We want a bottle-top dispenser for teaching and routine labs: a hand pump that screws onto a reagent bottle and delivers a set dose through a side spout. Staff fill hundreds of flasks a day with water, ethanol or bleach solution, and pouring is slow and messy. It should dose 1 to 10 mL in steps of 0.25 mL or finer, with the full dose within 1%. A full push with water must stay under 15 N.

We sell it with its own bottle, which holds at least 250 mL and is no wider than 110 mm. With the handle raised, the whole thing must stay under 380 mm. It must also fit customers' GL45 bottles (45 mm thread, 4 mm pitch, 24 mm clear below the rim), down to 200 mm below the rim. On our bottle, a flask 100 mm tall and 60 mm wide must stand under the spout. The arm should aim all the way round without loosening the bottle. It should come off without tools for cleaning, and nothing should squirt out if someone pumps with it off. The spout needs a closure that can't get lost. People will yank the handle against its end stop, so allow 30 N there, and 10 N pressing down on the spout while the bottle is held. It works at 15 to 40 °C and gets autoclaved at 121 °C.

Plan on 20,000 a year at a middle price: accuracy comes first, but this isn't a luxury instrument. We mould plastics and work laboratory glass. We can't put a plastic film on glass, and our spring winder takes steel wire only.

# The design

**What the brief fixes**

One percent of 10 mL is 0.1 mL, so leakage and stroke error together must stay below that. Everything the reagent touches must bear bleach, ethanol and 121 °C. The loads are 30 N at the end of the stroke and 10 N at the spout.

**1. Bore and stroke: height against step size**

A piston pump stands over the bottle. The bore is 15.8 mm and the stroke 51 mm: 196 mm² × 51 mm = 10 mL.

- A 12 mm bore needs 88 mm of stroke. Each extra millimetre counts twice, once in the pump's length and once in the lift, so the raised height goes from 339 to about 414 mm. That breaks the 380 mm limit.
- A 20 mm bore needs only 32 mm, but a 0.2 mL step shrinks from 1.02 to 0.64 mm, and the push rises by 60%.

**2. Sealing without a seal**

Piston and cylinder are both borosilicate glass, ground and honed to 0.012 mm of clearance on the diameter. Liquid in the gap seals them. At full lift 36 mm of piston is still in the cylinder. At 0.45 bar the leak is π·D·h³·p/(12·μ·L), about 1 µL/s with water, against an allowance of 100 µL.

A solid PTFE piston loses: over 25 °C it grows about 0.05 mm, four times the clearance. Two parts of the same glass grow together. The piston's head floats in its holder with 0.3 mm of side play, so only the bore guides it. The price is bare glass on glass, which must be rinsed before reagent dries in it.

**3. Valves that suit their direction**

All three balls are 5 mm alumina on conical PFA seats. The filling valve stands upright, so its ball closes by its weight. The discharge valve lies level, so its ball needs a spring: about 0.28 N on a 9.8 mm² seat opens at roughly 0.3 bar.

The same spring pushes a third ball outward. A blade in the arm's coupling holds that ball 1.3 mm off its seat. With the arm off, it closes and blocks the outlet.

The spring is 316 steel under a PTFE coat, because the winder takes only steel. Damage to the coat would expose it to bleach.

**4. Setting the dose by a sliding stop**

A slider inside the sleeve meets a fixed stop ring. Raising it by 45.9 mm cuts the dose from 10 to 1 mL. A screw-driven stop at 1 mm pitch would take 46 turns.

Instead, a knob clamps a toothed pointer into a rail on the sleeve. The V-teeth are 0.4 mm deep, one per 0.2 mL. Three quarters of a turn backs the knob off 0.75 mm and frees them.

Under 30 N the 45° teeth push outward with 30 N. Finger torque of 150 N mm on the 6 mm stud clamps with about 67 N. That puts 5 MPa in the hollow stud, held through autoclaving, so the slider is 40% glass-filled PPS.

For calibration, a screw of 1 mm pitch shifts the piston against the sleeve. The lid locks it in sixths of a turn, 0.033 mL each.

**5. An arm that aims and comes off**

The GL45 nut holds the valve block's flange on the bottle's rim. A 0.5 mm PTFE ring between nut and flange lets the arm turn with little torque reaching the nut.

Screws would hold the arm but need a tool. Instead, two hooks on its housing drop behind the cover's wall. Sliding the housing up 4 mm clears them, and the arm pulls off the valve.

With 10 N at the spout, 85 mm from the pad, each hook pulls about 23 N. Bending and tension in its 2.8 × 3.5 mm neck come to about 20 MPa, against roughly 30 MPa yield for PP.

The jet is 111 mm from the pump's axis and 122 mm above the bench. The closure cap hangs on a strap behind it. The arm's liner also carries a short hollow boss.

**6. Bottle and filling tube**

The bottle is squat, 95 × 118 mm. A telescopic FEP tube reaches from 110 to 225 mm below the rim, so one tube serves bottles from 110 mm deep inside.

**Making 20,000 a year**

- Bottle: borosilicate blown in a mould and annealed; even walls, round corners.
- Cylinder: drawn tube, ground outside and honed inside, with lead-ins.
- Piston: tube closed and necked in the flame, annealed, then ground.
- Valve block, valves and coupling: moulded ETFE and PFA, with no mould seam across a sealing land. The block's cylinder seat and ports are machined afterwards.
- Nut, cover, guard, sleeve, caps, knob and arm: moulded PP. The sleeve and guard need draft in their long bores, and internal threads need unscrewing cores.
- Stop ring and slider: moulded glass-filled PP and PPS.
- Tubes: extruded FEP, cut; the discharge tube is bent hot at 13 mm radius.
- Slip ring: cut from PTFE sheet.
- Springs: coiled; the valve spring is also coated.
- Bought: alumina balls and two stainless tapping screws.

**Order of assembly**

1. Fit balls, spring, retainer and safety seat into the valves.
2. Press the cylinder into the block and screw in the filling valve.
3. Drop slip ring, nut and cover over the block; screw down the guard. Add the discharge valve and vent cap.
4. Press the tube into the coupling, screw on the liner, press in the jet and snap on the housing.
5. Push the arm on with the housing raised, then press the housing down. Fit tether and closure cap.
6. Fit slider, base ring, pointer, spring and knob to the sleeve. Lower it over the guard and screw on the stop ring.
7. Snap the piston into the calibration screw, add the top cap and screw it to the sleeve.
8. With a test hose on the filling valve, weigh doses, adjust, and snap in the lid.
9. Push on the filling tube and mount the dispenser on the bottle.

**Check against the brief**

The model still lacks one change needed before release: the deeper catch for the closure cap and its eye.

- 1 to 10 mL in fine steps: met, 0.2 mL.
- Full dose within 1%: to be tested. Leakage and half a calibration step take about 0.02 mL of the 0.1 mL; from 20 to 40 °C the PP sleeve grows about 0.2 mm, which adds 0.04 mL.
- Push under 15 N: to be tested. For 10 mL in 2 s, the valve's 0.3 bar and the jet's 0.15 bar on 196 mm² give about 9 N.
- Height under 380 mm: met, 339 mm raised.
- Bottle: met, 95 mm wide; about 250 mL below the shoulder and more above.
- GL45 and 200 mm reach: met, 225 mm; the nut takes 20.5 of the 24 mm below the rim. A bottle less than 110 mm deep inside doesn't fit: it would need a shorter tube, which isn't in the model. The brief sets no least depth.
- Flask under the spout: met, 22 mm above a 100 mm flask, with 33 mm between a 60 mm flask and the bottle.
- Aiming: full circle met; whether the nut stays tight is to be tested.
- Arm off without tools, outlet closed: met by the hooks and the third ball; the ball's tightness is to be tested.
- Closure that can't get lost: met in normal use, tethered, but missed under a hard pull, which can still take the cap out of its eye. Before release, cap and eye need a deeper catch, sized by pull tests; the cap will then be harder to snap in.
- 30 N at the stop: met by calculation with the knob tight, 67 N of clamp against 30 N; to be tested after autoclaving, which may slacken the clamp.
- 10 N on the spout: to be tested, 20 MPa estimated. Unheld, the bottle tips first: it would need about 17 N of weight. So HOLD BOTTLE is moulded into the arm's top, in letters 4 mm high and 0.4 mm deep, since customers' own can tip too.
- Reagents and 15 to 40 °C: to be tested; the spring's coat is the weak spot.
- Autoclave: to be tested, with the closure cap off. There is no rubber, so push fits will relax over many cycles. Arm and filling tube are then replaced. The cylinder's seat in the block is a push fit too; cycle tests must show how long it seals.
- Middle price: not costed. The ground glass pair needs gauging and pairing.

The front window reads only down to about 1.5 mL; the full scale is beside the pointer.

design.py (build123d, millimetres) builds the pieces and their assembly, and ends with product, the parts list, where each made piece names the folder of its shop programs. Its other words: bodies: what moves as one, the first standing still; joins: how the copies of a body hold; joints: a tree, each at 0 in the pose drawn; after: joints that move first; holds_by: the pair that keeps a setting, or hand, or load; lifted: off the floor for this move; stops: copies that meet at the end of a range; followers: pushed along until they touch; springs: their two ends; order: each copy with the way it comes from, and how far; show: about six seconds of the product at work; comes_out: pulls right out; slack: loose by nature, but captive; in_place: wound, tied or threaded where it sits; limbs: a latch, tab or flap that bends as part of its piece; yearly: how many are made in a year; spec: the ratings, loads, sizes and flows of such a product; aside: pushed off its place meanwhile. Part 1 of 2:

FILE: design.py
"""Bottle-top dispenser, 1 to 10 mL, on a GL45 bottle."""
from math import cos, degrees, pi, radians, sin, sqrt, tan

from build123d import *


DRAFT = tan(radians(0.5))  # least draft, mm per mm
PRESS, RING = 0.2, 0.15  # fluoropolymer joints: interference on the diameter, and height of a barb
WALL = 2
FOOT = (Align.CENTER, Align.CENTER, Align.MIN)

# Bottle and nut: GL45 neck and cap
GL45, GL45_PITCH = 45, 4
BOTTLE_D, RIM_Z, MOUTH_D, BOTTLE_WALL, PUSH_UP = 95, 118, 31, 3, 1.5
NUT_D, NUT_H, NUT_DEPTH, NUT_LEAD_IN, NUT_RIBS = 54, 25.5, 23.5, 9, 36

# Valve block
FLANGE_D, FLANGE_T, PILOT_D, SHOULDER_D = 42, 2.5, 36, 28
VALVE_Z, FLOOR_Z, SHOULDER_Z, SPIGOT_Z = 153, 160, 161, 170
SPIGOT_D, PORT_D, STUB_D, STUB_X, FINE = 24, 10, 14, 16, 1  # FINE: the pitch of the small threads
INLET_Z, INLET_D, INLET_DEPTH, RISER_D, OUTLET_X, PORT_THREAD = 147, 11, 10, 7.2, 6.5, 7.5
DRILL_POINT = tan(radians(31))  # the discharge valve seals on the port's 118 degree cone
VENT_D, VENT_X, VENT_THREAD, VENT_NECK_L, VENT_HEAD_D = 8, 11, 4, 9.3, 12.4
SEAT_PRESS, SEAT_LIP_D, SEAT_LIP_H = 0.3, 21.8, 2  # the cylinder's seat narrows from size at the floor to a sealing lip, which swells clear of the guard's thread
KEY_ANGLE, KEYS, COVER_KEY_W = 45, 4, 4  # these turn the block with the cover
SLIP_D, SLIP_BORE, SLIP_T = 43, PILOT_D + 0.4, 0.5
NUT_Z = RIM_Z + FLANGE_T + SLIP_T - NUT_DEPTH

# Pump: 15.8 bore x 51 stroke = 10 mL
BORE, CYLINDER_D, CYLINDER_L = 15.8, 19, 87
FILM = 0.012  # liquid on the diameter; each piston is gauged and paired with its cylinder
PISTON_D = BORE - FILM
LEAD_IN, LEAD_IN_L = 0.45, 1.7  # 15 degrees, on the piston's end and the cylinder's mouth and foot
DOSE, LEAST_DOSE, DIVISIONS = 10, 1, 5
STROKE = round(DOSE * 1000 / (pi / 4 * BORE**2), 1)
PER_ML = STROKE / DOSE
SETTING = (DOSE - LEAST_DOSE) * PER_ML
PISTON_L, PISTON_WALL, HEAD_D, HEAD_T, NECK_D, NECK_L, NECK_BORE = 111, 2, 12, 3, 9, 8, 5
FLOAT, END_PLAY = 0.3, 0.1  # of the piston's head in the calibration screw: a side, and lengthwise
TRAVEL = STROKE + END_PLAY  # of the sleeve
GUARD_D, GUARD_TOP_D, GUARD_WAIST_Z, STOP_RING_D = 22.4, 22, 225, 26
GUARD_TOP = FLOOR_Z + CYLINDER_L - 1  # the stop ring lands on the glass first

# Cover
COVER_Z, COVER_TOP, COVER_D, COVER_LEAN, WELL_D, WELL_T = 124, 171.5, 51, 0.6, 29, 1.6
RECESS_W, RECESS_Y, RECESS_Z = 21, 20.5, 149.5
PAD_X, PAD_Z, PAD_HALF, PAD_CROWN, PAD_R = 25.8, 131.3, 17, 16.6, 54
GUARD_Z = SHOULDER_Z + WELL_T

# Sleeve, base ring and top cap
BASE_Z, BASE_D, BASE_H, BASE_T, BEAD = 173, 33, 3.5, 1.3, 0.45
SLEEVE_Z, SLEEVE_TOP, SLEEVE_D, SLEEVE_TOP_D, SLEEVE_WALL = BASE_Z + BASE_T, 284.5, 29.4, 31, 1.5
WINDOW_Z, WINDOW_L, WINDOW_W, WINDOW_TICKS = 204, 44.5, 3, 8
TICK_W, TICK_DEPTH = 0.4, 0.25
CAP_Z, CAP_D, CAP_H = 271.5, 36, 16.5
ADJUSTER_D, ADJUSTER_HEX, ADJUSTER_H, ADJUSTER_LEDGE, ADJUSTER_PLAIN, HEX_DEPTH = 18, 10, 13.5, 3, 1.5, 5
ADJUSTER_Z = FLOOR_Z + PISTON_L - HEAD_T - END_PLAY - ADJUSTER_LEDGE
LID_D, LID_T = 20, 1.6
THROAT_D, CATCH_Z, CAP_THREAD_Z, CAP_BOSS_Z = 16, 9.6, 8, -4  # in the top cap
FINGER_W, FINGER_T, FINGER_L, FINGER_BARB, PEG_L = 7, 0.9, 6.6, 0.38, 11  # on the lid

# Volume setting, on the far side of the sleeve
KNOB_SIDE = 45
STUD_Z, STUD_D, STUD_L, SLOT_W, LUG_H, SLIDER_PLAY = 183, 6, 19.1, 6.3, 6, 0.2
POINTER_W, POINTER_T, KNOB_D, KNOB_H, KNOB_DEPTH, KNOB_TURN = 11.4, 1.6, 12.4, 19, 17, 270
DRAG_WIRE, DRAG_D, DRAG_L, DRAG_FREE, DRAG_COILS = 0.5, 7.8, 5.5, 11.5, 5  # the knob's spring
KEY_W, KEY_DROP, SCALE_X = 2.4, 4.6, 4.6
TOOTH_H, TOOTH_PITCH, TEETH_EACH_WAY, RAIL_EDGE, OVERTRAVEL = 0.4, PER_ML / DIVISIONS, 5, 5.4, 0.2
STEPS = (DOSE - LEAST_DOSE) * DIVISIONS
STOP_Z = STUD_Z + LUG_H + TRAVEL
SLEEVE_R = SLEEVE_D / 2 + (STUD_Z - SLEEVE_Z) * DRAFT  # at the stud
STUD_X = SLEEVE_R - SLEEVE_WALL

# Valves
BALL_D, CHAMBER_D, PASSAGE_D, INSERT_D, INSERT_L = 5, 6.4, 3, 7.8, 3
INLET_SEAT, INLET_HEX, NIPPLE_Z, NIPPLE_L, NIPPLE_LAND, POCKET_L, RETAINER_L, RIB_R = 11, 12, 14, 12, 5, 7, 6.7, 1.2
RIB_L, STANDPIPE_D, STANDPIPE_BORE, STANDPIPE_TOP = 5, 6.2, 3.4, FLOOR_Z - 0.7
OUTLET_L, OUTLET_SEAT, OUTLET_HEX, COLLAR_X, COLLAR_T = 31.5, 15, 15, 27.9, 2.7
SPRING_WIRE, SPRING_D, SPRING_L, SPRING_FREE, SPRING_COILS, OUTLET_LIFT = 0.35, 4.8, 8.3, 10.2, 10, 1.2
GUIDE_D, GUIDES = 5.2, 4  # ribs round the spring and its two balls
SAFETY_BORE, SAFETY_CONE, SAFETY_RING_Z, BLADE_T, BLADE_W, BLADE_L = 3.4, 1.1, 1.4, 1, 2.8, 2.5


def ball_over(r):
    """From a ball's centre to a round edge of radius r that it rests on."""
    return sqrt(BALL_D**2 / 4 - r**2)


SEATED = BALL_D / sqrt(2) - CHAMBER_D / 2  # a ball's centre beyond the rim of its 90 degree seat
INLET_BALL_Z = INLET_Z - INLET_SEAT + SEATED
INLET_LIFT = INLET_Z - POCKET_L - ball_over(RIB_R) - INLET_BALL_Z
OUTLET_BALL_X = OUTLET_X + OUTLET_SEAT + SEATED
SPRING_X = OUTLET_BALL_X + ball_over(SPRING_D / 2 - SPRING_WIRE)
SAFETY_BALL_X = 2 * SPRING_X - OUTLET_BALL_X + SPRING_L
COUPLING_X = OUTLET_X + OUTLET_L
SAFETY_LIFT = COUPLING_X - INSERT_L + SAFETY_BORE / 2 + SAFETY_CONE - BALL_D / sqrt(2) - SAFETY_BALL_X
INLET_NOSE, OUTLET_NOSE = (depth - PORT_THREAD + 1.5 * FINE for depth in (INLET_DEPTH, STUB_X - OUTLET_X))  # plain ends that clear the tap's lead

# Arm; distances along it count from the pump's axis
TIP_X, TIP_Z, BEND_R, ARM_WALL = 111, 133.5, 13, 1.7
BEND_X, BEND_Z = TIP_X - BEND_R, VALVE_Z - BEND_R
BEAM = [(22, 16.4, 16.3, 26), (38, 15, 13, 27), (52, 13.5, 10.4, 25), (66, 11.8, 8, 20), (78, 9.6, 6.3, 13), (89, 7.3, 5.1, 7)]  # distance, half width, crown, skirt
ELBOW = [(0, 5.9, 4.7, 4.5), (30, 5.3, 4.9, 4), (60, 5.25, 5.2, 4), (90, 5.4, 5.3, 4)]  # angle, half width, crown, skirt
SPOUT_HALF, NOTCH_X, NOTCH_Z, CHIN_Z = 5.6, 64.5, 154.5, 138
RIM = [(-TIP_X + 1.4, TIP_Z), (-TIP_X + 1.7, 151, 11), (-NOTCH_X - 0.4, NOTCH_Z, 3.5), (-NOTCH_X, CHIN_Z, 2), (-47.5, CHIN_Z + 0.5, 6), (-41, 129.8, 4), (-PAD_X, PAD_Z), (0, PAD_Z)]
BULKHEAD_Z, BULKHEAD_T, BOSS_Z, BOSS_D, BOSS_BORE, BOSS_L, BOSS_RING = 139, 2.4, 144, 8.6, 6, 4, 0.8
BOSS_BLEND = [(3.2, 4.5, 4.5), (1.4, 5.3, 4.7), (-0.3, 8, 4.9)]  # before the bulkhead, half width, depth under the boss's axis
BARREL_X, BARREL_D, BARREL_Z, BARREL_BORE = 40, 18, 128, 11
SOCKET_L, SOCKET_LAND, NOSE_X, NOSE_D, TUBE_X = 7, 2, 54, 8, 45
SCREW_X, SCREW_Y, SCREW_D, SCREW_L, SHELF_T, SHELF_HALF, WING_H = 58.8, 5.3, 2.2, 6.5, 1.6, 9.4, 6
RIB_X, RIB_GUSSET_L = SCREW_X + SCREW_D + 0.7, 8
TUBE_D, TUBE_WALL, TUBE_END_Z, JET_D, JET_BORE, JET_L = 4, 0.8, 126, 2.6, 1.3, 4
JET_Z = TUBE_END_Z - JET_L
SHELF_Z = VALVE_Z - TUBE_D / 2 - 0.2
NOZZLE_D, NOZZLE_L, NOZZLE_FLANGE_D, NOZZLE_Z = 7, 6, 12, 132.2
POST_D, POST_TOP = 7, 137.5
WORDS, WORDS_X, WORDS_SIZE, WORDS_DEPTH = "HOLD BOTTLE", 66, 6, 0.4  # on the housing's top

# The housing slides up on the coupling to unhook the arm from the cover
UNLOCK, HOOK_PLAY = 4, 0.08
HOOK_Z, HOOK_Y, HOOK_W, HOOK_H, HOOK_T = 152, 11.8, 2.8, 3.5, 2.6
HOOK_R = COVER_D / 2 - WALL - COVER_LEAN * (HOOK_Z - COVER_Z) / (COVER_TOP - COVER_Z - WALL - 0.8) - HOOK_PLAY
TONGUE_X, TONGUE_W, TONGUE_Y, TONGUE_T, TONGUE_Z, TONGUE_ROOT = 51, 6.2, 6.5, 1.4, 144, 158
DETENT, DETENT_Z, STOP_BARB = 0.5, SHELF_Z, 0.85

# Closure cap and tether
CLOSURE_Z, CLOSURE_TOP, CLOSURE_D, CLOSURE_NECK_D, CLOSURE_BEAD_Z, CLOSURE_BEAD_D = 110, 131.2, 10, 9, 124, 11.6
EYE_Z, EYE_D, EYE_H, EYE_LIP, STRAP_W, STRAP_T, STRAP_RISE = 128.7, 13, 3.3, 0.8, 5, 0.7, 7
EYE_RECESS = 0.6  # under the lip: the cap's shoulder rises into it until the cone seals
KNEE_X, CRANK_W, TOGGLE_X, TOGGLE_D, TOGGLE_L = 58, 2.4, 55, 1.6, 13
HANGER_X, HANGER_W, HANGER_T, HANGER_SLOT_L = 50.2, 6, 2, 11
STRAP_Z, TOGGLE_Z = EYE_Z + 0.6, BULKHEAD_Z + HANGER_T + TOGGLE_D / 2
STRAP = [(-TIP_X, STRAP_Z), (-KNEE_X, STRAP_Z + (TIP_X - KNEE_X) * tan(radians(STRAP_RISE))), (-TOGGLE_X, TOGGLE_Z)]

# Telescopic filling tube, 125 to 240 long
SHORTEST, LONGEST = 125, 240
INNER_D, INNER_BORE, OUTER_D, OUTER_BORE, OUTER_L = 6, 4.5, 8.5, 6.9, 120
GLAND_H, GLAND_BAND, GLAND_SPIGOT_L, GLAND_LAND_Z, GLAND_BORE = 3.5, 1.2, 8, 4, 3
TUBE_FOOT_D, TUBE_FOOT_H, TUBE_FOOT_SEAT, TUBE_FOOT_BORE = 10.5, 8.5, 4.5, 5.2
INNER_L = SHORTEST - TUBE_FOOT_SEAT - GLAND_H
TUBE_FOOT_Z, TUBE_TOP = PUSH_UP + BOTTLE_WALL, INLET_Z - NIPPLE_Z
OUTER_Z = TUBE_FOOT_Z + TUBE_FOOT_SEAT
RESERVE, EXTENSION = TUBE_TOP - TUBE_FOOT_Z - SHORTEST, LONGEST - TUBE_TOP + TUBE_FOOT_Z

BOTTLE_OUTSIDE = [(0, PUSH_UP), (30, PUSH_UP, 8), (34, 0, 8), (BOTTLE_D / 2, 0, 7), (BOTTLE_D / 2, 46, 10), (42.8, 51, 2), (43.8, 55.5, 5), (GL45 / 2, 82, 4),
                  (GL45 / 2, 89, 1), (25.3, 90, 1.6), (25.3, 93, 1.6), (GL45 / 2, 94, 0.8), (GL45 / 2, RIM_Z, 1)]
BOTTLE_INSIDE = [(0, PUSH_UP + BOTTLE_WALL), (30, PUSH_UP + BOTTLE_WALL, 10), (34, BOTTLE_WALL + 0.3, 6), (BOTTLE_D / 2 - BOTTLE_WALL, BOTTLE_WALL + 0.3, 5), (BOTTLE_D / 2 - BOTTLE_WALL, 44.5, 7),
                 (39.8, 50, 4), (40.3, 54.5, 3), (18.5, 81, 8), (18.5, 93, 20), (MOUTH_D / 2, 105, 20), (MOUTH_D / 2, RIM_Z)]
PISTON_OUTSIDE = [(0, 0), (PISTON_D / 2 - LEAD_IN, 0), (PISTON_D / 2, LEAD_IN_L), (PISTON_D / 2, PISTON_L - NECK_L - 6), (NECK_D / 2, PISTON_L - NECK_L, 2), (NECK_D / 2, PISTON_L - HEAD_T, 0.3),
                  (HEAD_D / 2, PISTON_L - HEAD_T), (HEAD_D / 2, PISTON_L)]
PISTON_INSIDE = [(0, 3), (BORE / 2 - PISTON_WALL, 3, 2), (BORE / 2 - PISTON_WALL, PISTON_L - NECK_L - 6.5, 4), (NECK_BORE / 2, PISTON_L - NECK_L - 0.5, 4), (NECK_BORE / 2, PISTON_L)]
CYLINDER_OUTSIDE = [(CYLINDER_D / 2 - LEAD_IN, 0), (CYLINDER_D / 2, LEAD_IN_L), (CYLINDER_D / 2, CYLINDER_L)]
CYLINDER_INSIDE = [(BORE / 2, 0), (BORE / 2, CYLINDER_L - LEAD_IN_L), (BORE / 2 + LEAD_IN, CYLINDER_L)]


def profile(points, plane=Plane.XZ):
    """A closed outline; a third number rounds that corner."""
    with BuildSketch() as outline:
        Polygon(*[p[:2] for p in points], align=None)
        for x, y, radius in (p for p in points if len(p) == 3):
            fillet(outline.vertices().sort_by_distance((x, y, 0))[0], radius)
    return plane * outline.face()


def arch(plane, half, crown, skirt):
    """The arm's section: a round crown on two flared skirts."""
    flare = 0.45
    top, shoulder = crown * 4 / 3, half - min(flare / skirt * crown * 4 / 3, 0.2)
    with BuildSketch() as section:
        with BuildLine():
            Bezier((-half, 0), (-shoulder, top), (shoulder, top), (half, 0))
            Polyline((half, 0), (half + flare, -skirt), (-half - flare, -skirt), (-half, 0))
        make_face()
    return plane * section.face()


def across(distance, z=VALVE_Z):
    """The plane square to the arm; its normal points to the pump."""
    return Plane((-distance, 0, z), x_dir=(0, 1, 0), z_dir=(1, 0, 0))


def along_arm(z=VALVE_Z):
    """The arm's middle plane; its first coordinate is the distance from the pump's axis."""
    return Plane((0, 0, z), x_dir=(-1, 0, 0), z_dir=(0, 1, 0))


def make_bottle():
    with BuildPart() as bottle:
        revolve(profile(BOTTLE_OUTSIDE + BOTTLE_INSIDE[::-1]), Axis.Z)
    return bottle.part


def make_bottle_nut():
    band, body_r = 3.5, NUT_D / 2 - 1.4
    with BuildPart() as nut:
        revolve(profile([(GL45 / 2 + 0.8, 0), (NUT_D / 2, 0), (NUT_D / 2 - 0.1, band, 0.6), (body_r, band), (body_r - 0.3, NUT_H, 2), (PILOT_D / 2 + 0.2, NUT_H),
                         (PILOT_D / 2 + 0.2, NUT_DEPTH), (GL45 / 2, NUT_DEPTH, 1), (GL45 / 2, NUT_LEAD_IN), (GL45 / 2 + 0.15, NUT_LEAD_IN - 0.5), (GL45 / 2 + 0.3, 0.6)]), Axis.Z)
        with PolarLocations(body_r - 0.5, NUT_RIBS):
            with Locations((0, 0, band - 1)):
                add(grip_rib(1.6, NUT_H - band - 0.8))
    return nut.part


def make_slip_ring():
    """Lies between nut and flange, so that aiming the arm doesn't turn the nut."""
    with BuildPart() as ring:
        Cylinder(SLIP_D / 2, SLIP_T, align=FOOT)
        Cylinder(SLIP_BORE / 2, SLIP_T, align=FOOT, mode=Mode.SUBTRACT)
    return ring.part


def grip_rib(radius, height):
    """A drafted round rib with a domed end."""
    with BuildPart() as rib:
        revolve(profile([(0, 0), (radius, 0), (radius - height * DRAFT * 1.2, height, radius * 0.7), (0, height)]), Axis.Z)
    return rib.part


def cover_keys(play=0.0):
    """Round the block's spigot, on its shoulder."""
    with BuildPart() as keys:
        with PolarLocations(SPIGOT_D / 2 - 1, KEYS, KEY_ANGLE):
            Box(2.8 + 2 * play, COVER_KEY_W + play, WELL_T - 0.2 + 2 * play, align=(Align.MIN, Align.CENTER, Align.MIN))
    return keys.part


def make_valve_block(stock=0.0):
    """Origin on the sealing face. The hollow skirt leads air from the vent to the bottle. With stock: as moulded."""
    axis, floor, shoulder, top, inlet = (z - RIM_Z for z in (VALVE_Z, FLOOR_Z, SHOULDER_Z, SPIGOT_Z, INLET_Z))
    deck, mouth, seat_r, r = floor - 1.6, inlet - INLET_DEPTH, (CYLINDER_D - SEAT_PRESS) / 2, STUB_D / 2
    core_r, passage_r = (PORT_D - FINE) / 2 - stock, PASSAGE_D / 2
    tapped_r = core_r if stock else PORT_D / 2
    lip, foot_r = top - SEAT_LIP_H, seat_r - 2 * stock if stock else CYLINDER_D / 2
    with BuildPart() as block:
        revolve(profile([(PILOT_D / 2 - 2.5, 0), (FLANGE_D / 2, 0), (FLANGE_D / 2, FLANGE_T), (PILOT_D / 2, FLANGE_T), (SHOULDER_D / 2, shoulder), (SPIGOT_D / 2, shoulder), (SPIGOT_D / 2, lip),
                         (SEAT_LIP_D / 2, lip), (SEAT_LIP_D / 2, top), (seat_r + 0.5 - 3 * stock, top), (seat_r - stock, top - 0.5), (foot_r, floor), (0, floor), (0, mouth), (r + 0.2, mouth), (r + 0.4, deck),
                         (SHOULDER_D / 2 - 2, deck)]), Axis.Z)
        with Locations((0, 0, shoulder)):
            add(cover_keys())
        with BuildSketch(across(STUB_X, axis)):
            Circle(r)
        extrude(amount=STUB_X - 12, taper=-1)
        extrude(profile([(0.7 - r, 0.6 - r, r - 0.9), (r - 0.7, 0.6 - r, r - 0.9), (r - 0.5, deck - axis + 1), (0.5 - r, deck - axis + 1)], across(12.2, axis)), amount=9.5, dir=(1, 0, 0))
        with BuildSketch(across(-STUB_X, axis)):
            Circle(VENT_D / 2 + WALL)
        extrude(amount=12.6 - STUB_X, taper=-1)
        with Locations((0, 0, mouth)):
            Cone((INLET_D - FINE) / 2, (INLET_D - FINE) / 2 - 0.1, INLET_DEPTH, align=FOOT, mode=Mode.SUBTRACT)
            Cone(RISER_D / 2 - 0.15, RISER_D / 2 + 0.15, floor - mouth, align=FOOT, mode=Mode.SUBTRACT)
            if not stock:
                Cylinder(INLET_D / 2, PORT_THREAD, align=FOOT, mode=Mode.SUBTRACT)
        port = along_arm(axis)
        revolve(profile([(0, 0), (0, passage_r), (OUTLET_X - (core_r - passage_r) * DRILL_POINT, passage_r), (OUTLET_X, core_r), (STUB_X - PORT_THREAD, core_r), (STUB_X - PORT_THREAD + 0.01, tapped_r),
                         (STUB_X, tapped_r), (STUB_X, 0)], port), Axis(port.origin, port.x_dir), mode=Mode.SUBTRACT)
        with Locations(across(-VENT_X, axis)):
            Cylinder((VENT_D - FINE) / 2 - stock if stock else VENT_D / 2, STUB_X - VENT_X, align=FOOT, mode=Mode.SUBTRACT)
    return block.part


def finger_recess(grow=0.0):
    with BuildPart() as recess:
        with BuildSketch(Plane.XY.offset(RECESS_Z - COVER_Z - grow)):
            with Locations((0, RECESS_Y + 5), (0, -RECESS_Y - 5)):
                RectangleRounded(RECESS_W + 2 * grow, 10 + 2 * grow, 2 + grow)
        extrude(amount=30, taper=-1)
        fillet(recess.edges().group_by(Axis.Z)[0], 1.2 + grow)
    return recess.part


def make_cover():
    r, h, well, well_r = COVER_D / 2, COVER_TOP - COVER_Z, SHOULDER_Z - COVER_Z, WELL_D / 2
    axis, skirt = VALVE_Z - COVER_Z, VALVE_Z - PAD_Z
    with BuildPart() as room:
        revolve(profile([(0, 0), (r - WALL, 0), (r - WALL - COVER_LEAN, h - WALL - 0.8, 0.8), (well_r + WALL, h - WALL, 0.6), (well_r + WALL - 0.2, well, 1), (0, well)]), Axis.Z)
        add(finger_recess(WALL), mode=Mode.SUBTRACT)
    with BuildPart() as cover:
        # Arched pad that the arm sits against
        loft([arch(across(PAD_X + 1, axis), PAD_HALF, PAD_CROWN, skirt), arch(across(16, axis), PAD_HALF + 0.2, PAD_CROWN + 0.2, skirt + 0.2)])
        loft([arch(across(PAD_X + 1, axis), PAD_HALF - WALL, PAD_CROWN - WALL, skirt - WALL), arch(across(16, axis), PAD_HALF - WALL - 0.2, PAD_CROWN - WALL - 0.2, skirt - WALL - 0.2)], mode=Mode.SUBTRACT)
        add(Pos(0, 0, -COVER_Z) * saddle(-HOOK_PLAY), mode=Mode.INTERSECT)
        revolve(profile([(0, 0), (r, 0), (r - COVER_LEAN, h - 0.8, 2.2), (well_r + WALL, h), (well_r + 0.2, h), (well_r, well + WELL_T), (0, well + WELL_T)]), Axis.Z)
        add([finger_recess(), room.part, Pos(0, 0, well) * cover_keys(0.1)], mode=Mode.SUBTRACT)
        Cylinder(SPIGOT_D / 2 + 0.15, h, align=FOOT, mode=Mode.SUBTRACT)
        with Locations(across(r, axis), across(-r, axis)):
            Cylinder(PORT_D / 2 + 0.2, 8, mode=Mode.SUBTRACT)
        add(hook_windows(), mode=Mode.SUBTRACT)
    return cover.part


def hook_windows():
    """In the cover's pad."""
    with BuildPart() as windows:
        with Locations([(-PAD_X - 1, y, HOOK_Z - COVER_Z) for y in (HOOK_Y, -HOOK_Y)]):
            Box(9, HOOK_W + 0.2, HOOK_H + UNLOCK + 0.3, align=(Align.MIN, Align.CENTER, Align.MIN))
    return windows.part


def make_cylinder():
    with BuildPart() as cylinder:
        revolve(profile(CYLINDER_OUTSIDE + CYLINDER_INSIDE[::-1]), Axis.Z)
    return cylinder.part


def make_guard():
    """Its foot clamps the cover."""
    socket, waist, thread, top = (z - GUARD_Z for z in (SPIGOT_Z + 0.4, GUARD_WAIST_Z, STOP_Z - 1, GUARD_TOP))
    r = CYLINDER_D / 2 + 0.1
    with BuildPart() as guard:
        revolve(profile([(SPIGOT_D / 2, 0), (SHOULDER_D / 2, 0), (SHOULDER_D / 2, socket + 1, 0.8), (GUARD_D / 2, socket + 1.6), (GUARD_D / 2, thread), (GUARD_TOP_D / 2, thread), (GUARD_TOP_D / 2, top),
                         (r + (top - waist) * DRAFT, top), (r, waist), (r + (waist - socket) * DRAFT, socket), (SPIGOT_D / 2, socket)]), Axis.Z)
        with Locations((0, 0, socket - 2)):
            with PolarLocations(SHOULDER_D / 2 - 0.9, 2):
                Box(2, 4, 5, align=(Align.MIN, Align.CENTER, Align.MIN), mode=Mode.SUBTRACT)  # notches for a tubular key
    return guard.part


def make_stop_ring():
    """Ends the stroke and keeps the cylinder in its seat."""
    depth, r = FLOOR_Z + CYLINDER_L - STOP_Z, STOP_RING_D / 2
    with BuildPart() as ring:
        revolve(profile([(GUARD_TOP_D / 2, 0), (r, 0), (r - 0.15, depth + 2.5, 0.8), (BORE / 2 + 1.2, depth + 2.5), (BORE / 2 + 0.3, depth + 1), (BORE / 2 + 0.3, depth), (GUARD_TOP_D / 2, depth)]), Axis.Z)
        with Locations((0, 0, depth + 1.4)):
            Box(STOP_RING_D, 3, 2, align=FOOT, mode=Mode.SUBTRACT)  # notches for the mounting tool
    return ring.part


def make_piston():
    with BuildPart() as piston:
        revolve(profile(PISTON_OUTSIDE + PISTON_INSIDE[::-1]), Axis.Z)
    return piston.part


def head_room():
    """In the calibration screw, for the piston's head."""
    r = HEAD_D / 2 + FLOAT
    with BuildPart() as room:
        extrude(profile([(-r, -r + 0.1, r - 0.2), (ADJUSTER_D, -r - 0.2), (ADJUSTER_D, r + 0.2), (-r, r - 0.1, r - 0.2)], Plane.XY.offset(ADJUSTER_LEDGE)), amount=HEAD_T + END_PLAY, dir=(0, 0, 1))
    return room.part


def make_calibration_screw():
    """The piston's head snaps in from the side, and is free to turn, tilt and centre itself. Hexagon socket above."""
    r, throat = ADJUSTER_D / 2, NECK_D / 2 - 0.3
    with BuildPart() as screw:
        Cylinder(r, ADJUSTER_H, align=FOOT)
        add(head_room(), mode=Mode.SUBTRACT)
        with BuildSketch():
            Circle(NECK_D / 2 + FLOAT)
            Polygon((0, -throat), (3, -throat), (r, -throat - 1.2), (r, throat + 1.2), (3, throat), (0, throat), align=None)
        extrude(amount=ADJUSTER_LEDGE, mode=Mode.SUBTRACT)
        with BuildSketch(Plane.XY.offset(ADJUSTER_H)):
            RegularPolygon(ADJUSTER_HEX / 2, 6, major_radius=False)
        extrude(amount=-HEX_DEPTH, taper=1, mode=Mode.SUBTRACT)
    return screw.part


def make_top_cap():
    """The lid's fingers catch under the throat above the calibration screw's thread"""
    r, ceiling, ledge, lid_r, throat_r, screw_r = CAP_D / 2, SLEEVE_TOP - CAP_Z, CAP_H - LID_T, LID_D / 2 + 0.08, THROAT_D / 2, ADJUSTER_D / 2
    with BuildPart() as cap:
        revolve(profile([(SLEEVE_TOP_D / 2, 0), (r + 0.1, 0, 1.8), (r - 0.1, CAP_H - 0.3, 3.2), (lid_r, CAP_H), (lid_r, ledge), (throat_r + 0.5, ledge), (throat_r + 0.05, ledge - 0.8), (throat_r, CATCH_Z),
                         (throat_r + 0.4, CATCH_Z), (throat_r + 0.4, CAP_THREAD_Z), (screw_r, CAP_THREAD_Z), (screw_r, CAP_BOSS_Z), (screw_r + 2.1, CAP_BOSS_Z), (screw_r + 2.4, ceiling, 0.8), (SLEEVE_TOP_D / 2, ceiling)]), Axis.Z)
        with Locations((lid_r + 1, 0, CAP_H)):
            Box(4, 3.2, 2 * (LID_T + 0.9), mode=Mode.SUBTRACT)  # notch for the lid's key and a prying blade
    return cap.part


def make_lid():
    """Its hexagon and key lock the calibration screw."""
    r, catch, half = THROAT_D / 2 - 0.05, CATCH_Z - CAP_H + LID_T, FINGER_W / 2
    with BuildPart() as lid:
        revolve(profile([(r - FINGER_T, 0), (r, 0), (r, catch + 0.05), (r + FINGER_BARB, catch + 0.05 - FINGER_BARB), (r + FINGER_BARB, catch - 0.5), (r - 0.1, -FINGER_L), (r - FINGER_T + 0.1, -FINGER_L)]), Axis.Z)
        extrude(profile([(-half, 0), (half, 0), (half - 0.15, -FINGER_L), (0.15 - half, -FINGER_L)]), amount=LID_D, both=True, mode=Mode.INTERSECT)
        Cylinder(LID_D / 2, LID_T, align=FOOT)
        with BuildSketch():
            RegularPolygon(ADJUSTER_HEX / 2 + 0.05, 6, major_radius=False)
        extrude(amount=-PEG_L, taper=0.7)
        with BuildSketch():
            RegularPolygon(ADJUSTER_HEX / 2 - 1.3, 6, major_radius=False)
        extrude(amount=-PEG_L, taper=-0.7, mode=Mode.SUBTRACT)
        with Locations((LID_D / 2, 0, 0)):
            Box(2.4, 3, LID_T, align=FOOT)
    return lid.part


def sleeve_skin(depth=0.0):
    """The sleeve's outside, less a depth."""
    r, top_r, height, neck = SLEEVE_D / 2 - depth, SLEEVE_TOP_D / 2 - depth, SLEEVE_TOP - SLEEVE_Z, (SLEEVE_TOP_D - SLEEVE_D) / 2 / DRAFT
    with BuildPart() as skin:
        revolve(profile([(0, 0), (r, 0), (top_r, neck), (top_r, height), (0, height)]), Axis.Z)
    return skin.part


def rail_teeth(steps):
    """V-teeth round the sleeve's skin, for the pointer and so many steps of its travel."""
    outline, flank = [], TOOTH_PITCH / 2 - 0.03
    for k in range(-TEETH_EACH_WAY, steps + TEETH_EACH_WAY + 1):
        r, z = SLEEVE_R + k * TOOTH_PITCH * DRAFT, k * TOOTH_PITCH
        outline += [(r + 0.03, z - flank), (r - TOOTH_H, z - 0.05), (r - TOOTH_H, z + 0.05), (r + 0.03, z + flank)]
    with BuildPart() as teeth:
        revolve(profile([*outline, (SLEEVE_R + 1, outline[-1][1]), (SLEEVE_R + 1, outline[0][1])]), Axis.Z)
    return teeth.part


def make_sleeve():
    """The window faces -Y; the knob's slot is open at the foot, and a toothed rail lies on both sides of it."""
    r, height, full = SLEEVE_D / 2, SLEEVE_TOP - SLEEVE_Z, STUD_Z - SLEEVE_Z
    with BuildPart() as ticks:
        with BuildSketch(Plane.XZ):
            with Locations([(WINDOW_W / 2 + 1.4, full + (k + 1) * PER_ML) for k in range(WINDOW_TICKS)]):
                Rectangle(2.2, TICK_W)
        with BuildSketch(Plane.XZ.rotated((0, 0, 180))):  # 0.2 mL divisions beside the pointer
            for k in range(STEPS + 1):
                with Locations((-SCALE_X, full + k * TOOTH_PITCH)):
                    Rectangle(2 if k % DIVISIONS else 4, TICK_W, align=(Align.MIN, Align.CENTER))
        extrude(amount=SLEEVE_D)
        add(sleeve_skin(TICK_DEPTH), mode=Mode.SUBTRACT)
    with BuildPart() as rail:
        with Locations((0, 0, full)):
            add(rail_teeth(STEPS))
        with Locations((RAIL_EDGE, RAIL_EDGE, 0)):
            Box(r, r, height, align=Align.MIN, mode=Mode.INTERSECT)
    with BuildPart() as sleeve:
        add(sleeve_skin())
        revolve(profile([(r - 1, 0), (r, 0), (r + BEAD, 0.6), (r + BEAD, 0.85), (r - 0.1, 1.3), (r - 1, 1.3)]), Axis.Z)
        Cone(r - SLEEVE_WALL, r - SLEEVE_WALL + height * DRAFT, height, align=FOOT, mode=Mode.SUBTRACT)
        with BuildSketch(Plane.XZ):
            with Locations((0, WINDOW_Z - SLEEVE_Z)):
                SlotOverall(WINDOW_L, WINDOW_W, rotation=90)
        extrude(amount=SLEEVE_D, mode=Mode.SUBTRACT)
        add([knob_slot(), ticks.part, rail.part], mode=Mode.SUBTRACT)
    return sleeve.part


def knob_slot():
    top, half = STUD_Z - SLEEVE_Z + SETTING + OVERTRAVEL + STUD_D / 2, SLOT_W / 2
    with BuildPart() as slot:
        extrude(profile([(-half - top * DRAFT, 0), (half + top * DRAFT, 0), (half, top, STUD_D / 2), (-half, top, STUD_D / 2)], Plane.YZ.rotated((0, 0, KNOB_SIDE))), amount=SLEEVE_D / 2 + 3)
    return slot.part


def make_base_ring():
    r, inner = BASE_D / 2, SLEEVE_D / 2 + 0.08
    with BuildPart() as ring:
        revolve(profile([(GUARD_D / 2 + 0.25, 0), (r, 0), (r - 0.1, BASE_H, 1), (inner + 0.2, BASE_H), (inner, BASE_H - 0.4), (inner, BASE_T + 1.2), (inner + BEAD, BASE_T + 0.83), (inner + BEAD, BASE_T),
                         (GUARD_D / 2 + 0.25, BASE_T)]), Axis.Z)
    return ring.part


def make_slider():
    """Origin on the sleeve's axis, level with the stud. The lug meets the stop ring."""
    lean = 1.4 * DRAFT
    drop, r, bore_r = STUD_Z - SLEEVE_Z - OVERTRAVEL, STUD_X - SLIDER_PLAY, GUARD_D / 2 + 2 * SLIDER_PLAY
    with BuildPart() as slider:
        with Locations((SLIDER_PLAY, 0, 0)):
            Cone(r, r - LUG_H * lean, LUG_H, align=FOOT)
            Cone(r - drop * lean, r, drop, align=(Align.CENTER, Align.CENTER, Align.MAX))
        with Locations((-SLIDER_PLAY, 0, 0)):
            Cone(bore_r, bore_r + LUG_H * lean, LUG_H, align=FOOT, mode=Mode.SUBTRACT)
            Cone(bore_r + drop * lean, bore_r, drop, align=(Align.CENTER, Align.CENTER, Align.MAX), mode=Mode.SUBTRACT)
        extrude(profile([(-r - 1, 0), (r - 5, 0), (r - 4, LUG_H), (-r - 1, LUG_H)]), amount=r + 1, both=True, mode=Mode.SUBTRACT)
        with Locations(Plane.YZ.offset(STUD_X - 1)):
            Cylinder(STUD_D / 2, STUD_L + 1, align=FOOT)
            Box(KEY_W, KEY_DROP, SLEEVE_WALL + POINTER_T + 0.6, align=(Align.CENTER, Align.MAX, Align.MIN))  # key for the pointer
        with Locations(Plane.YZ.offset(STUD_X + 0.5)):
            Cone(0.9, 1.1, STUD_L - 0.5, align=FOOT, mode=Mode.SUBTRACT)
    return slider.part


def make_pointer():
    """Origin on the sleeve's skin."""
    half = POINTER_W / 2
    with BuildPart() as teeth:
        add(Plane.YZ.offset(SLEEVE_R).to_local_coords(rail_teeth(0)))
        Box(POINTER_W - 1.6, 20, 6, mode=Mode.INTERSECT)
    with BuildPart() as pointer:
        with BuildSketch(Plane.XY.offset(POINTER_T)):
            RectangleRounded(POINTER_W, 12, 2)
            Polygon((half - 1, -2), (half + 1.2, -0.3), (half + 1.2, 0.3), (half - 1, 2), align=None)
        extrude(amount=-POINTER_T - 2.5)
        with Locations((0, 0, -SLEEVE_R)):
            Cone(SLEEVE_R + 10 * DRAFT, SLEEVE_R - 10 * DRAFT, 20, rotation=(90, 0, 0), mode=Mode.SUBTRACT)
        add(teeth.part)
        Cylinder(STUD_D / 2 + 0.1, 10, mode=Mode.SUBTRACT)
        Box(KEY_W + 0.1, KEY_DROP + 0.1, 10, align=(Align.CENTER, Align.MAX, Align.CENTER), mode=Mode.SUBTRACT)
    return pointer.part


def make_knob():
    """Its spring keeps the loosened pointer clicking in the rail."""
    r, pocket_r = KNOB_D / 2, DRAG_D / 2 + 0.2
    with BuildPart() as knob:
        revolve(profile([(pocket_r + 0.1, 0), (r, 0), (r, 1.5), (r - 0.7, 1.5), (r - 0.9, KNOB_H, 1), (0, KNOB_H), (0, KNOB_DEPTH), (STUD_D / 2, KNOB_DEPTH), (STUD_D / 2, DRAG_L), (pocket_r, DRAG_L)]), Axis.Z)
        with PolarLocations(r - 1, 12):
            with Locations((0, 0, 1)):
                add(grip_rib(0.85, KNOB_H - 2))
    return knob.part


def hexagon(flats):
    """A spanner hexagon with broken corners, open in the middle."""
    with BuildSketch() as outline:
        RegularPolygon(flats / 2, 6, major_radius=False)
        Circle(0.545 * flats, mode=Mode.INTERSECT)
        Circle(INSERT_D / 2 + 0.5, mode=Mode.SUBTRACT)
    return outline.sketch


def make_filling_valve():
    """Origin on the end face that seals in the block."""
    r, nipple_r, bore_r, end, grip = INLET_D / 2, (INNER_BORE + PRESS) / 2, 1.25, -NIPPLE_Z - NIPPLE_L, 3
    throat, nose_r = bore_r - INLET_SEAT - CHAMBER_D / 2, (INLET_D - FINE) / 2 - 0.2
    with BuildPart() as valve:
        revolve(profile([(INSERT_D / 2, 0), (nose_r, 0), (nose_r, -INLET_NOSE), (r, -INLET_NOSE), (r, -NIPPLE_Z), (nipple_r, -NIPPLE_Z),
                         (nipple_r, -NIPPLE_Z - 3), (nipple_r + RING, -NIPPLE_Z - 3.5), (nipple_r, end + NIPPLE_LAND), (nipple_r, end + 1.5), (nipple_r - 0.25, end), (bore_r + (throat - end) * DRAFT, end), (bore_r, throat),
                         (CHAMBER_D / 2, -INLET_SEAT), (CHAMBER_D / 2, -POCKET_L), (INSERT_D / 2, -POCKET_L)]), Axis.Z)
        with BuildSketch(Plane.XY.offset(-NIPPLE_Z)):
            add(hexagon(INLET_HEX))
        extrude(amount=grip)
    return valve.part


def make_ball_retainer():
    """Three ribs stop the ball and let the liquid by. The standpipe fills the block's riser, so that priming sweeps the air out."""
    r, pipe_r, bore_r, cage_r, top = (INSERT_D + PRESS) / 2, STANDPIPE_D / 2, STANDPIPE_BORE / 2, BALL_D / 2 + 0.2, STANDPIPE_TOP - INLET_Z + POCKET_L
    with BuildPart() as retainer:
        revolve(profile([(cage_r, 0), (r - 0.2, 0), (r, 0.6), (r, RETAINER_L), (pipe_r + 0.05, RETAINER_L), (pipe_r - 0.1, top), (bore_r + 0.15, top), (bore_r, RIB_L), (cage_r, RIB_L)]), Axis.Z)
        with BuildSketch():
            with PolarLocations(RIB_R, 3):
                Rectangle(2, 1, align=(Align.MIN, Align.CENTER))
        extrude(amount=RIB_L)
    return retainer.part


def make_discharge_valve():
    """Origin at the rim of the cone that seals in the block."""
    r, nose_r, passage_r, mouth = PORT_D / 2, (PORT_D - FINE) / 2 - 0.15, PASSAGE_D / 2, OUTLET_L - INSERT_L
    with BuildPart() as valve:
        revolve(profile([(passage_r, -(nose_r + 0.15 - passage_r) * DRILL_POINT), (nose_r, -0.15 * DRILL_POINT), (nose_r, OUTLET_NOSE), (r, OUTLET_NOSE), (r, OUTLET_L - 1), (r - 0.3, OUTLET_L),
                         (INSERT_D / 2, OUTLET_L), (INSERT_D / 2, mouth), (CHAMBER_D / 2 + (mouth - OUTLET_SEAT) * DRAFT, mouth), (CHAMBER_D / 2, OUTLET_SEAT), (passage_r - 0.15, OUTLET_SEAT - CHAMBER_D / 2 + passage_r - 0.15)]), Axis.Z)
        with BuildSketch(Plane.XY.offset(OUTLET_SEAT - 1)):
            with PolarLocations(GUIDE_D / 2 - 0.05, GUIDES):
                Rectangle(1.2, 1.1, align=(Align.MIN, Align.CENTER))
        extrude(amount=mouth - OUTLET_SEAT + 1, taper=0.5)
        with BuildSketch(Plane.XY.offset(COLLAR_X - OUTLET_X)):
            add(hexagon(OUTLET_HEX), rotation=90)
        extrude(amount=COLLAR_T)
    return valve.part


def make_safety_seat():
    """The safety ball closes on its cone when the arm is off."""
    r, bore_r = (INSERT_D + PRESS) / 2, SAFETY_BORE / 2
    with BuildPart() as seat:
        revolve(profile([(bore_r + SAFETY_CONE, 0), (r - 0.2, 0), (r + RING, SAFETY_RING_Z - 0.3), (r + RING, SAFETY_RING_Z), (r, SAFETY_RING_Z), (r, INSERT_L), (bore_r, INSERT_L), (bore_r, SAFETY_CONE)]), Axis.Z)
    return seat.part


def make_coupling():
    """In the arm's coordinates."""
    r, mouth, socket_r, land = BARREL_D / 2, COUPLING_X - SOCKET_L, (PORT_D - PRESS) / 2, COUPLING_X - SOCKET_LAND
    with BuildPart() as wing:
        with BuildSketch(Plane.XY.offset(VALVE_Z)) as plan:
            with Locations((-SCREW_X, SCREW_Y)):
                Circle(SCREW_D)
            with Locations((-SCREW_X, TUBE_D / 2 + 0.6)):
                Rectangle(SCREW_X - BARREL_X - r + 1.5, 3, align=Align.MIN)
        extrude(amount=SHELF_Z + WING_H - VALVE_Z, taper=1)
        extrude(plan.sketch, amount=SHELF_Z - VALVE_Z)
        with Locations((-SCREW_X, SCREW_Y, SHELF_Z)):
            Cone(0.41 * SCREW_D, 0.36 * SCREW_D, WING_H, align=FOOT, mode=Mode.SUBTRACT)
        with Locations((-TONGUE_X, TONGUE_Y - 0.1, DETENT_Z)):
            Box(TONGUE_W - 1, 2, VALVE_Z - DETENT_Z, align=(Align.CENTER, Align.MAX, Align.MIN))
    with BuildPart() as coupling:
        revolve(profile([(BARREL_BORE / 2, BARREL_Z), (r - 1.8, BARREL_Z, 2), (r - 0.2, BARREL_Z + 6, 8), (r, VALVE_Z), (0, VALVE_Z), (0, VALVE_Z - WALL), (BARREL_BORE / 2 - 0.25, VALVE_Z - WALL)], Plane.XZ.shift_origin((-BARREL_X, 0, 0))),
                Axis((-BARREL_X, 0, 0), (0, 0, 1)))
        pipe = along_arm()
        revolve(profile([(mouth - 0.2, 0), (mouth - 0.2, socket_r + 1.8), (COUPLING_X + 1, socket_r + 1.8), (COUPLING_X + 3.5, NOSE_D / 2), (NOSE_X, NOSE_D / 2), (NOSE_X, 0)], pipe), Axis(pipe.origin, pipe.x_dir))
        add([wing.part, mirror(wing.part, Plane.XZ, mode=Mode.PRIVATE)])
        revolve(profile([(mouth - 0.2, 0), (mouth - 0.2, socket_r + 0.6), (mouth + 0.6, PORT_D / 2 + 0.08), (land - 0.8, PORT_D / 2 + 0.04), (land, socket_r), (COUPLING_X, socket_r), (COUPLING_X, SAFETY_BORE / 2),
                         (TUBE_X, SAFETY_BORE / 2), (TUBE_X, (TUBE_D - PRESS) / 2), (NOSE_X - 1, (TUBE_D - PRESS) / 2), (NOSE_X, TUBE_D / 2 + 0.2), (NOSE_X, 0)], pipe), Axis(pipe.origin, pipe.x_dir), mode=Mode.SUBTRACT)
        blade = SAFETY_BALL_X + BALL_D / 2
        extrude(profile([(blade, -BLADE_W / 2), (COUPLING_X + 0.3, -BLADE_W / 2), (COUPLING_X + 0.3, -2), (COUPLING_X + BLADE_L, -2), (COUPLING_X + BLADE_L, 2), (COUPLING_X + 0.3, 2), (COUPLING_X + 0.3, BLADE_W / 2), (blade, BLADE_W / 2)], pipe),
                amount=BLADE_T / 2, both=True)
    return coupling.part


def make_discharge_tube():
    """Origin at the end in the coupling."""
    x, r = TUBE_X - TIP_X, TUBE_D / 2
    with BuildPart() as tube:
        with BuildLine(Plane.XZ):
            FilletPolyline((0, 0), (x, 0), (x, TUBE_END_Z - VALVE_Z), radius=BEND_R)
        with BuildSketch(Plane.YZ):
            Circle(r)
            Circle(r - TUBE_WALL, mode=Mode.SUBTRACT)
        sweep()
    return tube.part


def make_jet():
    """Origin on the discharge tube's end."""
    r, spigot_r, bore_r = TUBE_D / 2, TUBE_D / 2 - TUBE_WALL + PRESS / 2, JET_BORE / 2
    with BuildPart() as jet:
        revolve(profile([(bore_r, -JET_L), (JET_D / 2, -JET_L), (r, 0), (spigot_r, 0), (spigot_r, JET_L - 0.6), (spigot_r - 0.15, JET_L), (bore_r - 0.1, JET_L)]), Axis.Z)
    return jet.part


def arm_body(wall=0.0):
    """The arm's smooth outside, or the room that lies a wall inside it."""
    def turned(angle, drop=0.0):
        out = Vector(-sin(radians(angle)), 0, cos(radians(angle)))
        return Plane(Vector(-BEND_X, 0, BEND_Z - drop) + out * BEND_R, x_dir=(0, 1, 0), z_dir=Vector(0, 1, 0).cross(out))
    rows = [(across(x), *size) for x, *size in BEAM] + [(turned(angle), *size) for angle, *size in ELBOW] + [(turned(90, BEND_Z - TIP_Z + 1), SPOUT_HALF, SPOUT_HALF, 4)]
    with BuildPart() as body:
        loft([arch(plane, half - wall, crown - wall, skirt) for plane, half, crown, skirt in rows])
    return body.part


def above_rim():
    """All that lies above the housing's rim."""
    top = COVER_TOP + 40
    with BuildPart() as room:
        extrude(profile([*RIM, (0, top), (-TIP_X - 40, top), (-TIP_X - 40, TIP_Z)]), amount=60, both=True)
    return room.part


def saddle(grow=0.0):
    """The hollow of the housing's back, which lies against the pad."""
    with BuildPart() as hollow:
        with Locations((PAD_R - PAD_X, 0, COVER_Z)):
            Cone(PAD_R + grow, PAD_R + grow + 60 * DRAFT * 1.5, 60, align=FOOT)
    return hollow.part


def back_opening():
    """Through the housing's back: it passes the valve's collar, and is wider under the hooks."""
    half, wide, sill = OUTLET_HEX / 2 + 1.3, HOOK_Y + HOOK_W / 2, HOOK_Z - VALVE_Z
    with BuildPart() as opening:
        extrude(profile([(-wide - 0.4, -28), (wide + 0.4, -28), (wide, sill), (half + 0.1, sill), (half, half, half - 0.2), (-half, half, half - 0.2), (-half - 0.1, sill), (-wide, sill)], across(PAD_X - 3)), amount=6, dir=(-1, 0, 0))
    return opening.part


def arm_hook():
    """Passes a window of the cover and drops behind its wall."""
    with BuildPart() as hook:
        with BuildSketch(Plane.XY.offset(HOOK_Z)) as plan:
            with Locations((-PAD_X - 0.6, HOOK_Y)):
                Rectangle(PAD_X, HOOK_W, align=(Align.MIN, Align.CENTER))
            Circle(HOOK_R - HOOK_T, mode=Mode.SUBTRACT)
        extrude(amount=HOOK_H, taper=1)
        with BuildSketch(Plane.XY.offset(HOOK_Z)):
            add(plan.sketch_local)
            Circle(HOOK_R, mode=Mode.INTERSECT)
        extrude(amount=0.3 - UNLOCK, taper=1)
        chamfer(hook.faces().sort_by(Axis.Z)[0].edges().sort_by(Axis.X)[0], 0.7)
    return hook.part


def arm_tongue():
    """Its bump clicks under or over the coupling's lug."""
    y, barb, top = TONGUE_Y, DETENT_Z - UNLOCK, VALVE_Z + 12
    with BuildPart() as tongue:
        with BuildSketch(Plane.XY.offset(TONGUE_Z)):
            with Locations((-TONGUE_X, y + TONGUE_T / 2)):
                Rectangle(TONGUE_W - 0.2, TONGUE_T - 0.2)
        extrude(amount=top - TONGUE_Z, taper=-0.6)
        extrude(profile([(y + 0.1, TONGUE_Z), (y - STOP_BARB, barb - 0.6), (y - STOP_BARB, barb), (y + 0.1, barb), (y + 0.1, DETENT_Z - 1.9), (y - DETENT, DETENT_Z - 0.8), (y - DETENT, DETENT_Z - 0.3),
                         (y + 0.1, DETENT_Z + 0.12), (y + 0.1, TONGUE_ROOT), (y - STOP_BARB - 0.05, TONGUE_ROOT), (y - STOP_BARB - 0.2, top), (y + 0.5, top), (y + 0.5, TONGUE_Z)], Plane.YZ.offset(-TONGUE_X)), amount=TONGUE_W / 2 - 0.1, both=True)
    return tongue.part

def arm_words():
    """Sunk in the housing's top, and read from the window's side."""
    with BuildPart() as words:
        with BuildSketch(Plane.XY.offset(VALVE_Z)):
            with Locations((-WORDS_X, 0)):
                Text(WORDS, font_size=WORDS_SIZE, font_style=FontStyle.BOLD)
        extrude(amount=20)
        add(arm_body(WORDS_DEPTH), mode=Mode.SUBTRACT)
    return words.part


def make_arm_housing():
    """In the arm's coordinates."""
    over = TUBE_D / 2 + 0.2
    with BuildPart() as spine:
        with BuildSketch(Plane.XY.offset(BEND_Z - 1)):
            with Locations((-RIB_X, 0)):
                Rectangle(TIP_X - NOSE_X + 6, 0.6, align=(Align.MAX, Align.CENTER))
        extrude(amount=30, taper=-1)
        with BuildSketch(Plane.XY.offset(SHELF_Z + 0.3)):
            with Locations((-RIB_X, 0)):
                Rectangle(1, 2 * SHELF_HALF - 3.6)
            with Locations((-RIB_X, SCREW_Y), (-RIB_X, -SCREW_Y)):
                Rectangle(RIB_GUSSET_L, 1, align=(Align.MAX, Align.CENTER))
        extrude(amount=15, taper=-1)
        extrude(profile([(0, VALVE_Z + over), (-TIP_X - over, VALVE_Z + over, BEND_R + over), (-TIP_X - over - 0.4, TIP_Z), (0, TIP_Z)]), amount=over + 0.2, both=True, mode=Mode.SUBTRACT)
    with BuildPart() as fittings:
        add(arm_tongue())
        with BuildSketch(Plane.XY.offset(HOOK_Z)):  # gusset behind the hook
            with Locations((-PAD_X - 2.5, HOOK_Y - 1)):
                Rectangle(7, 0.9)
        extrude(amount=15, taper=-0.6)
        mirror(about=Plane.XZ)
        add(spine.part)
    with BuildPart() as room:
        add(arm_body(ARM_WALL))
        add([saddle(ARM_WALL), fittings.part], mode=Mode.SUBTRACT)
    with BuildPart() as housing:
        add(arm_body())
        add(above_rim(), mode=Mode.INTERSECT)
        add([saddle(), room.part, back_opening()], mode=Mode.SUBTRACT)
        add(arm_words(), mode=Mode.SUBTRACT)
        hook = add(arm_hook())
        mirror(hook, Plane.XZ)
    return housing.part


def arm_plan(inset):
    """The arm's outline from above, less an inset, with draft downward."""
    side = [(-x, half - inset) for x, half, *_ in BEAM[2:]] + [(-BEND_X - 4, SPOUT_HALF - inset), (-TIP_X - 2, SPOUT_HALF - inset)]
    with BuildPart() as plan:
        for z, less in ((NOZZLE_Z, 0.3), (NOTCH_Z + 2, 0)):
            with BuildSketch(Plane.XY.offset(z)):
                with BuildLine():
                    edge = Spline([(x, y - less) for x, y in side])
                    other = mirror(edge, Plane.XZ)
                    Line(edge @ 0, other.edge() @ 0)
                    Line(edge @ 1, other.edge() @ 1)
                make_face()
        loft()
    return plan.part


def liner_trough():
    """The room for the discharge tube."""
    x = -TIP_X + TUBE_D / 2 + 0.1
    with BuildPart() as trough:
        extrude(profile([(x, TIP_Z), (x + 0.25, SHELF_Z, BEND_R - TUBE_D / 2), (-NOSE_X, SHELF_Z), (-NOSE_X, COVER_TOP), (-TIP_X - 1, COVER_TOP), (-TIP_X - 1, TIP_Z)]), amount=20, both=True)
        add(arm_plan(0.8 + 1.5), mode=Mode.INTERSECT)
    return trough.part


def make_arm_liner():
    """In the arm's coordinates. Closes the beam from below, and carries the nozzle, the hollow boss and the tether."""
    front, under = -NOTCH_X - BULKHEAD_T, SHELF_Z - SHELF_T
    with BuildPart() as liner:
        extrude(profile([(RIM[0][0], NOZZLE_Z), *RIM[:3], (-NOTCH_X - 0.6, BULKHEAD_Z), (front + 0.1, BULKHEAD_Z), (front - 0.1, under), (-TIP_X + 4.4, under - 0.2, 9), (-TIP_X + 4.2, NOZZLE_Z)]), amount=20, both=True)
        add(arm_plan(0.8), mode=Mode.INTERSECT)
        fillet([e for e in liner.edges() if abs(e.center().Z - BULKHEAD_Z) < 0.01 and e.length < BULKHEAD_T], 5)
        fillet([liner.edges().sort_by_distance((-BEND_X + 10, y, under))[0] for y in (-7, 7)], 1.2)
        add(liner_trough(), mode=Mode.SUBTRACT)
        # Walled shelf that is screwed to the coupling, and under it a slotted hanger for the tether
        with BuildSketch(Plane.XY.offset(under)):
            with Locations((-NOSE_X - 0.3, 0)):
                Rectangle(NOTCH_X - NOSE_X + 1, 2 * SHELF_HALF, align=(Align.MAX, Align.CENTER))
            with Locations((-SCREW_X, SCREW_Y), (-SCREW_X, -SCREW_Y)):
                Circle(SCREW_D / 2 + 0.1, mode=Mode.SUBTRACT)
        extrude(amount=SHELF_T)
        with BuildSketch(Plane.XY.offset(SHELF_Z)):
            Polygon((-NOSE_X - 0.3, SHELF_HALF - 1.4), (-NOSE_X - 0.3, SHELF_HALF), (-NOTCH_X, SHELF_HALF), (-NOTCH_X - 1, SHELF_HALF + 0.5), (-NOTCH_X - 10, SHELF_HALF - 1.4), align=None)
            mirror(about=Plane.XZ)
        extrude(amount=3, taper=1)
        with BuildSketch(Plane.XY.offset(BULKHEAD_Z)):
            with Locations((-HANGER_X, 0)):
                Rectangle(NOTCH_X - HANGER_X + 1, HANGER_W, align=(Align.MAX, Align.CENTER))
            with Locations((-HANGER_X - 1.6, 0)):
                Rectangle(HANGER_SLOT_L, CRANK_W + 0.4, align=(Align.MAX, Align.CENTER), mode=Mode.SUBTRACT)
        extrude(amount=HANGER_T, taper=-1)
        loft([arch(Plane((front - before, 0, BOSS_Z), x_dir=(0, 1, 0), z_dir=(-1, 0, 0)), half, depth, under - BOSS_Z + 0.5) for before, half, depth in BOSS_BLEND])
        with Locations((front - BOSS_L + BOSS_RING, 0, SHELF_Z)):
            Box(BOSS_RING + 0.4, BOSS_D + 0.4, 2 * SHELF_T + 2, align=(Align.MAX, Align.CENTER, Align.CENTER), mode=Mode.SUBTRACT)  # drain, through which the boss's ring is formed
        with Locations(across(BOSS_L - front, BOSS_Z)):
            Cylinder(BOSS_D / 2, BOSS_RING + 0.5, align=FOOT)
            Cylinder(BOSS_BORE / 2 - 0.05, BOSS_L + 3, align=FOOT, mode=Mode.SUBTRACT)
        fillet(liner.faces().filter_by(Axis.X).sort_by_distance((front - BOSS_L, 0, BOSS_Z))[0].outer_wire().edges(), 0.6)
        with BuildSketch(Plane.XY.offset(NOZZLE_Z)):
            with Locations((-TIP_X, 0)):
                Circle(NOZZLE_FLANGE_D / 2)
            split(bisect_by=Plane.YZ.offset(RIM[0][0]), keep=Keep.BOTTOM)
        extrude(amount=TIP_Z - NOZZLE_Z)
        # Nozzle below the flange; above it a post that centres in the spout
        top, end, post_r, bore_r = POST_TOP, NOZZLE_Z - NOZZLE_L, POST_D / 2, (TUBE_D - PRESS) / 2
        tip, tip_axis = Plane.XZ.shift_origin((-TIP_X, 0, 0)), Axis((-TIP_X, 0, 0), (0, 0, 1))
        revolve(profile([(0, end), (NOZZLE_D / 2, end), (NOZZLE_D / 2, NOZZLE_Z), (post_r, TIP_Z), (post_r - 0.1, top), (0, top)], tip), tip_axis)
        revolve(profile([(0, end), (TUBE_D / 2 + 0.1, end), (bore_r, TIP_Z), (bore_r, top - 1), (TUBE_D / 2 + 0.1, top), (0, top)], tip), tip_axis, mode=Mode.SUBTRACT)
    return liner.part
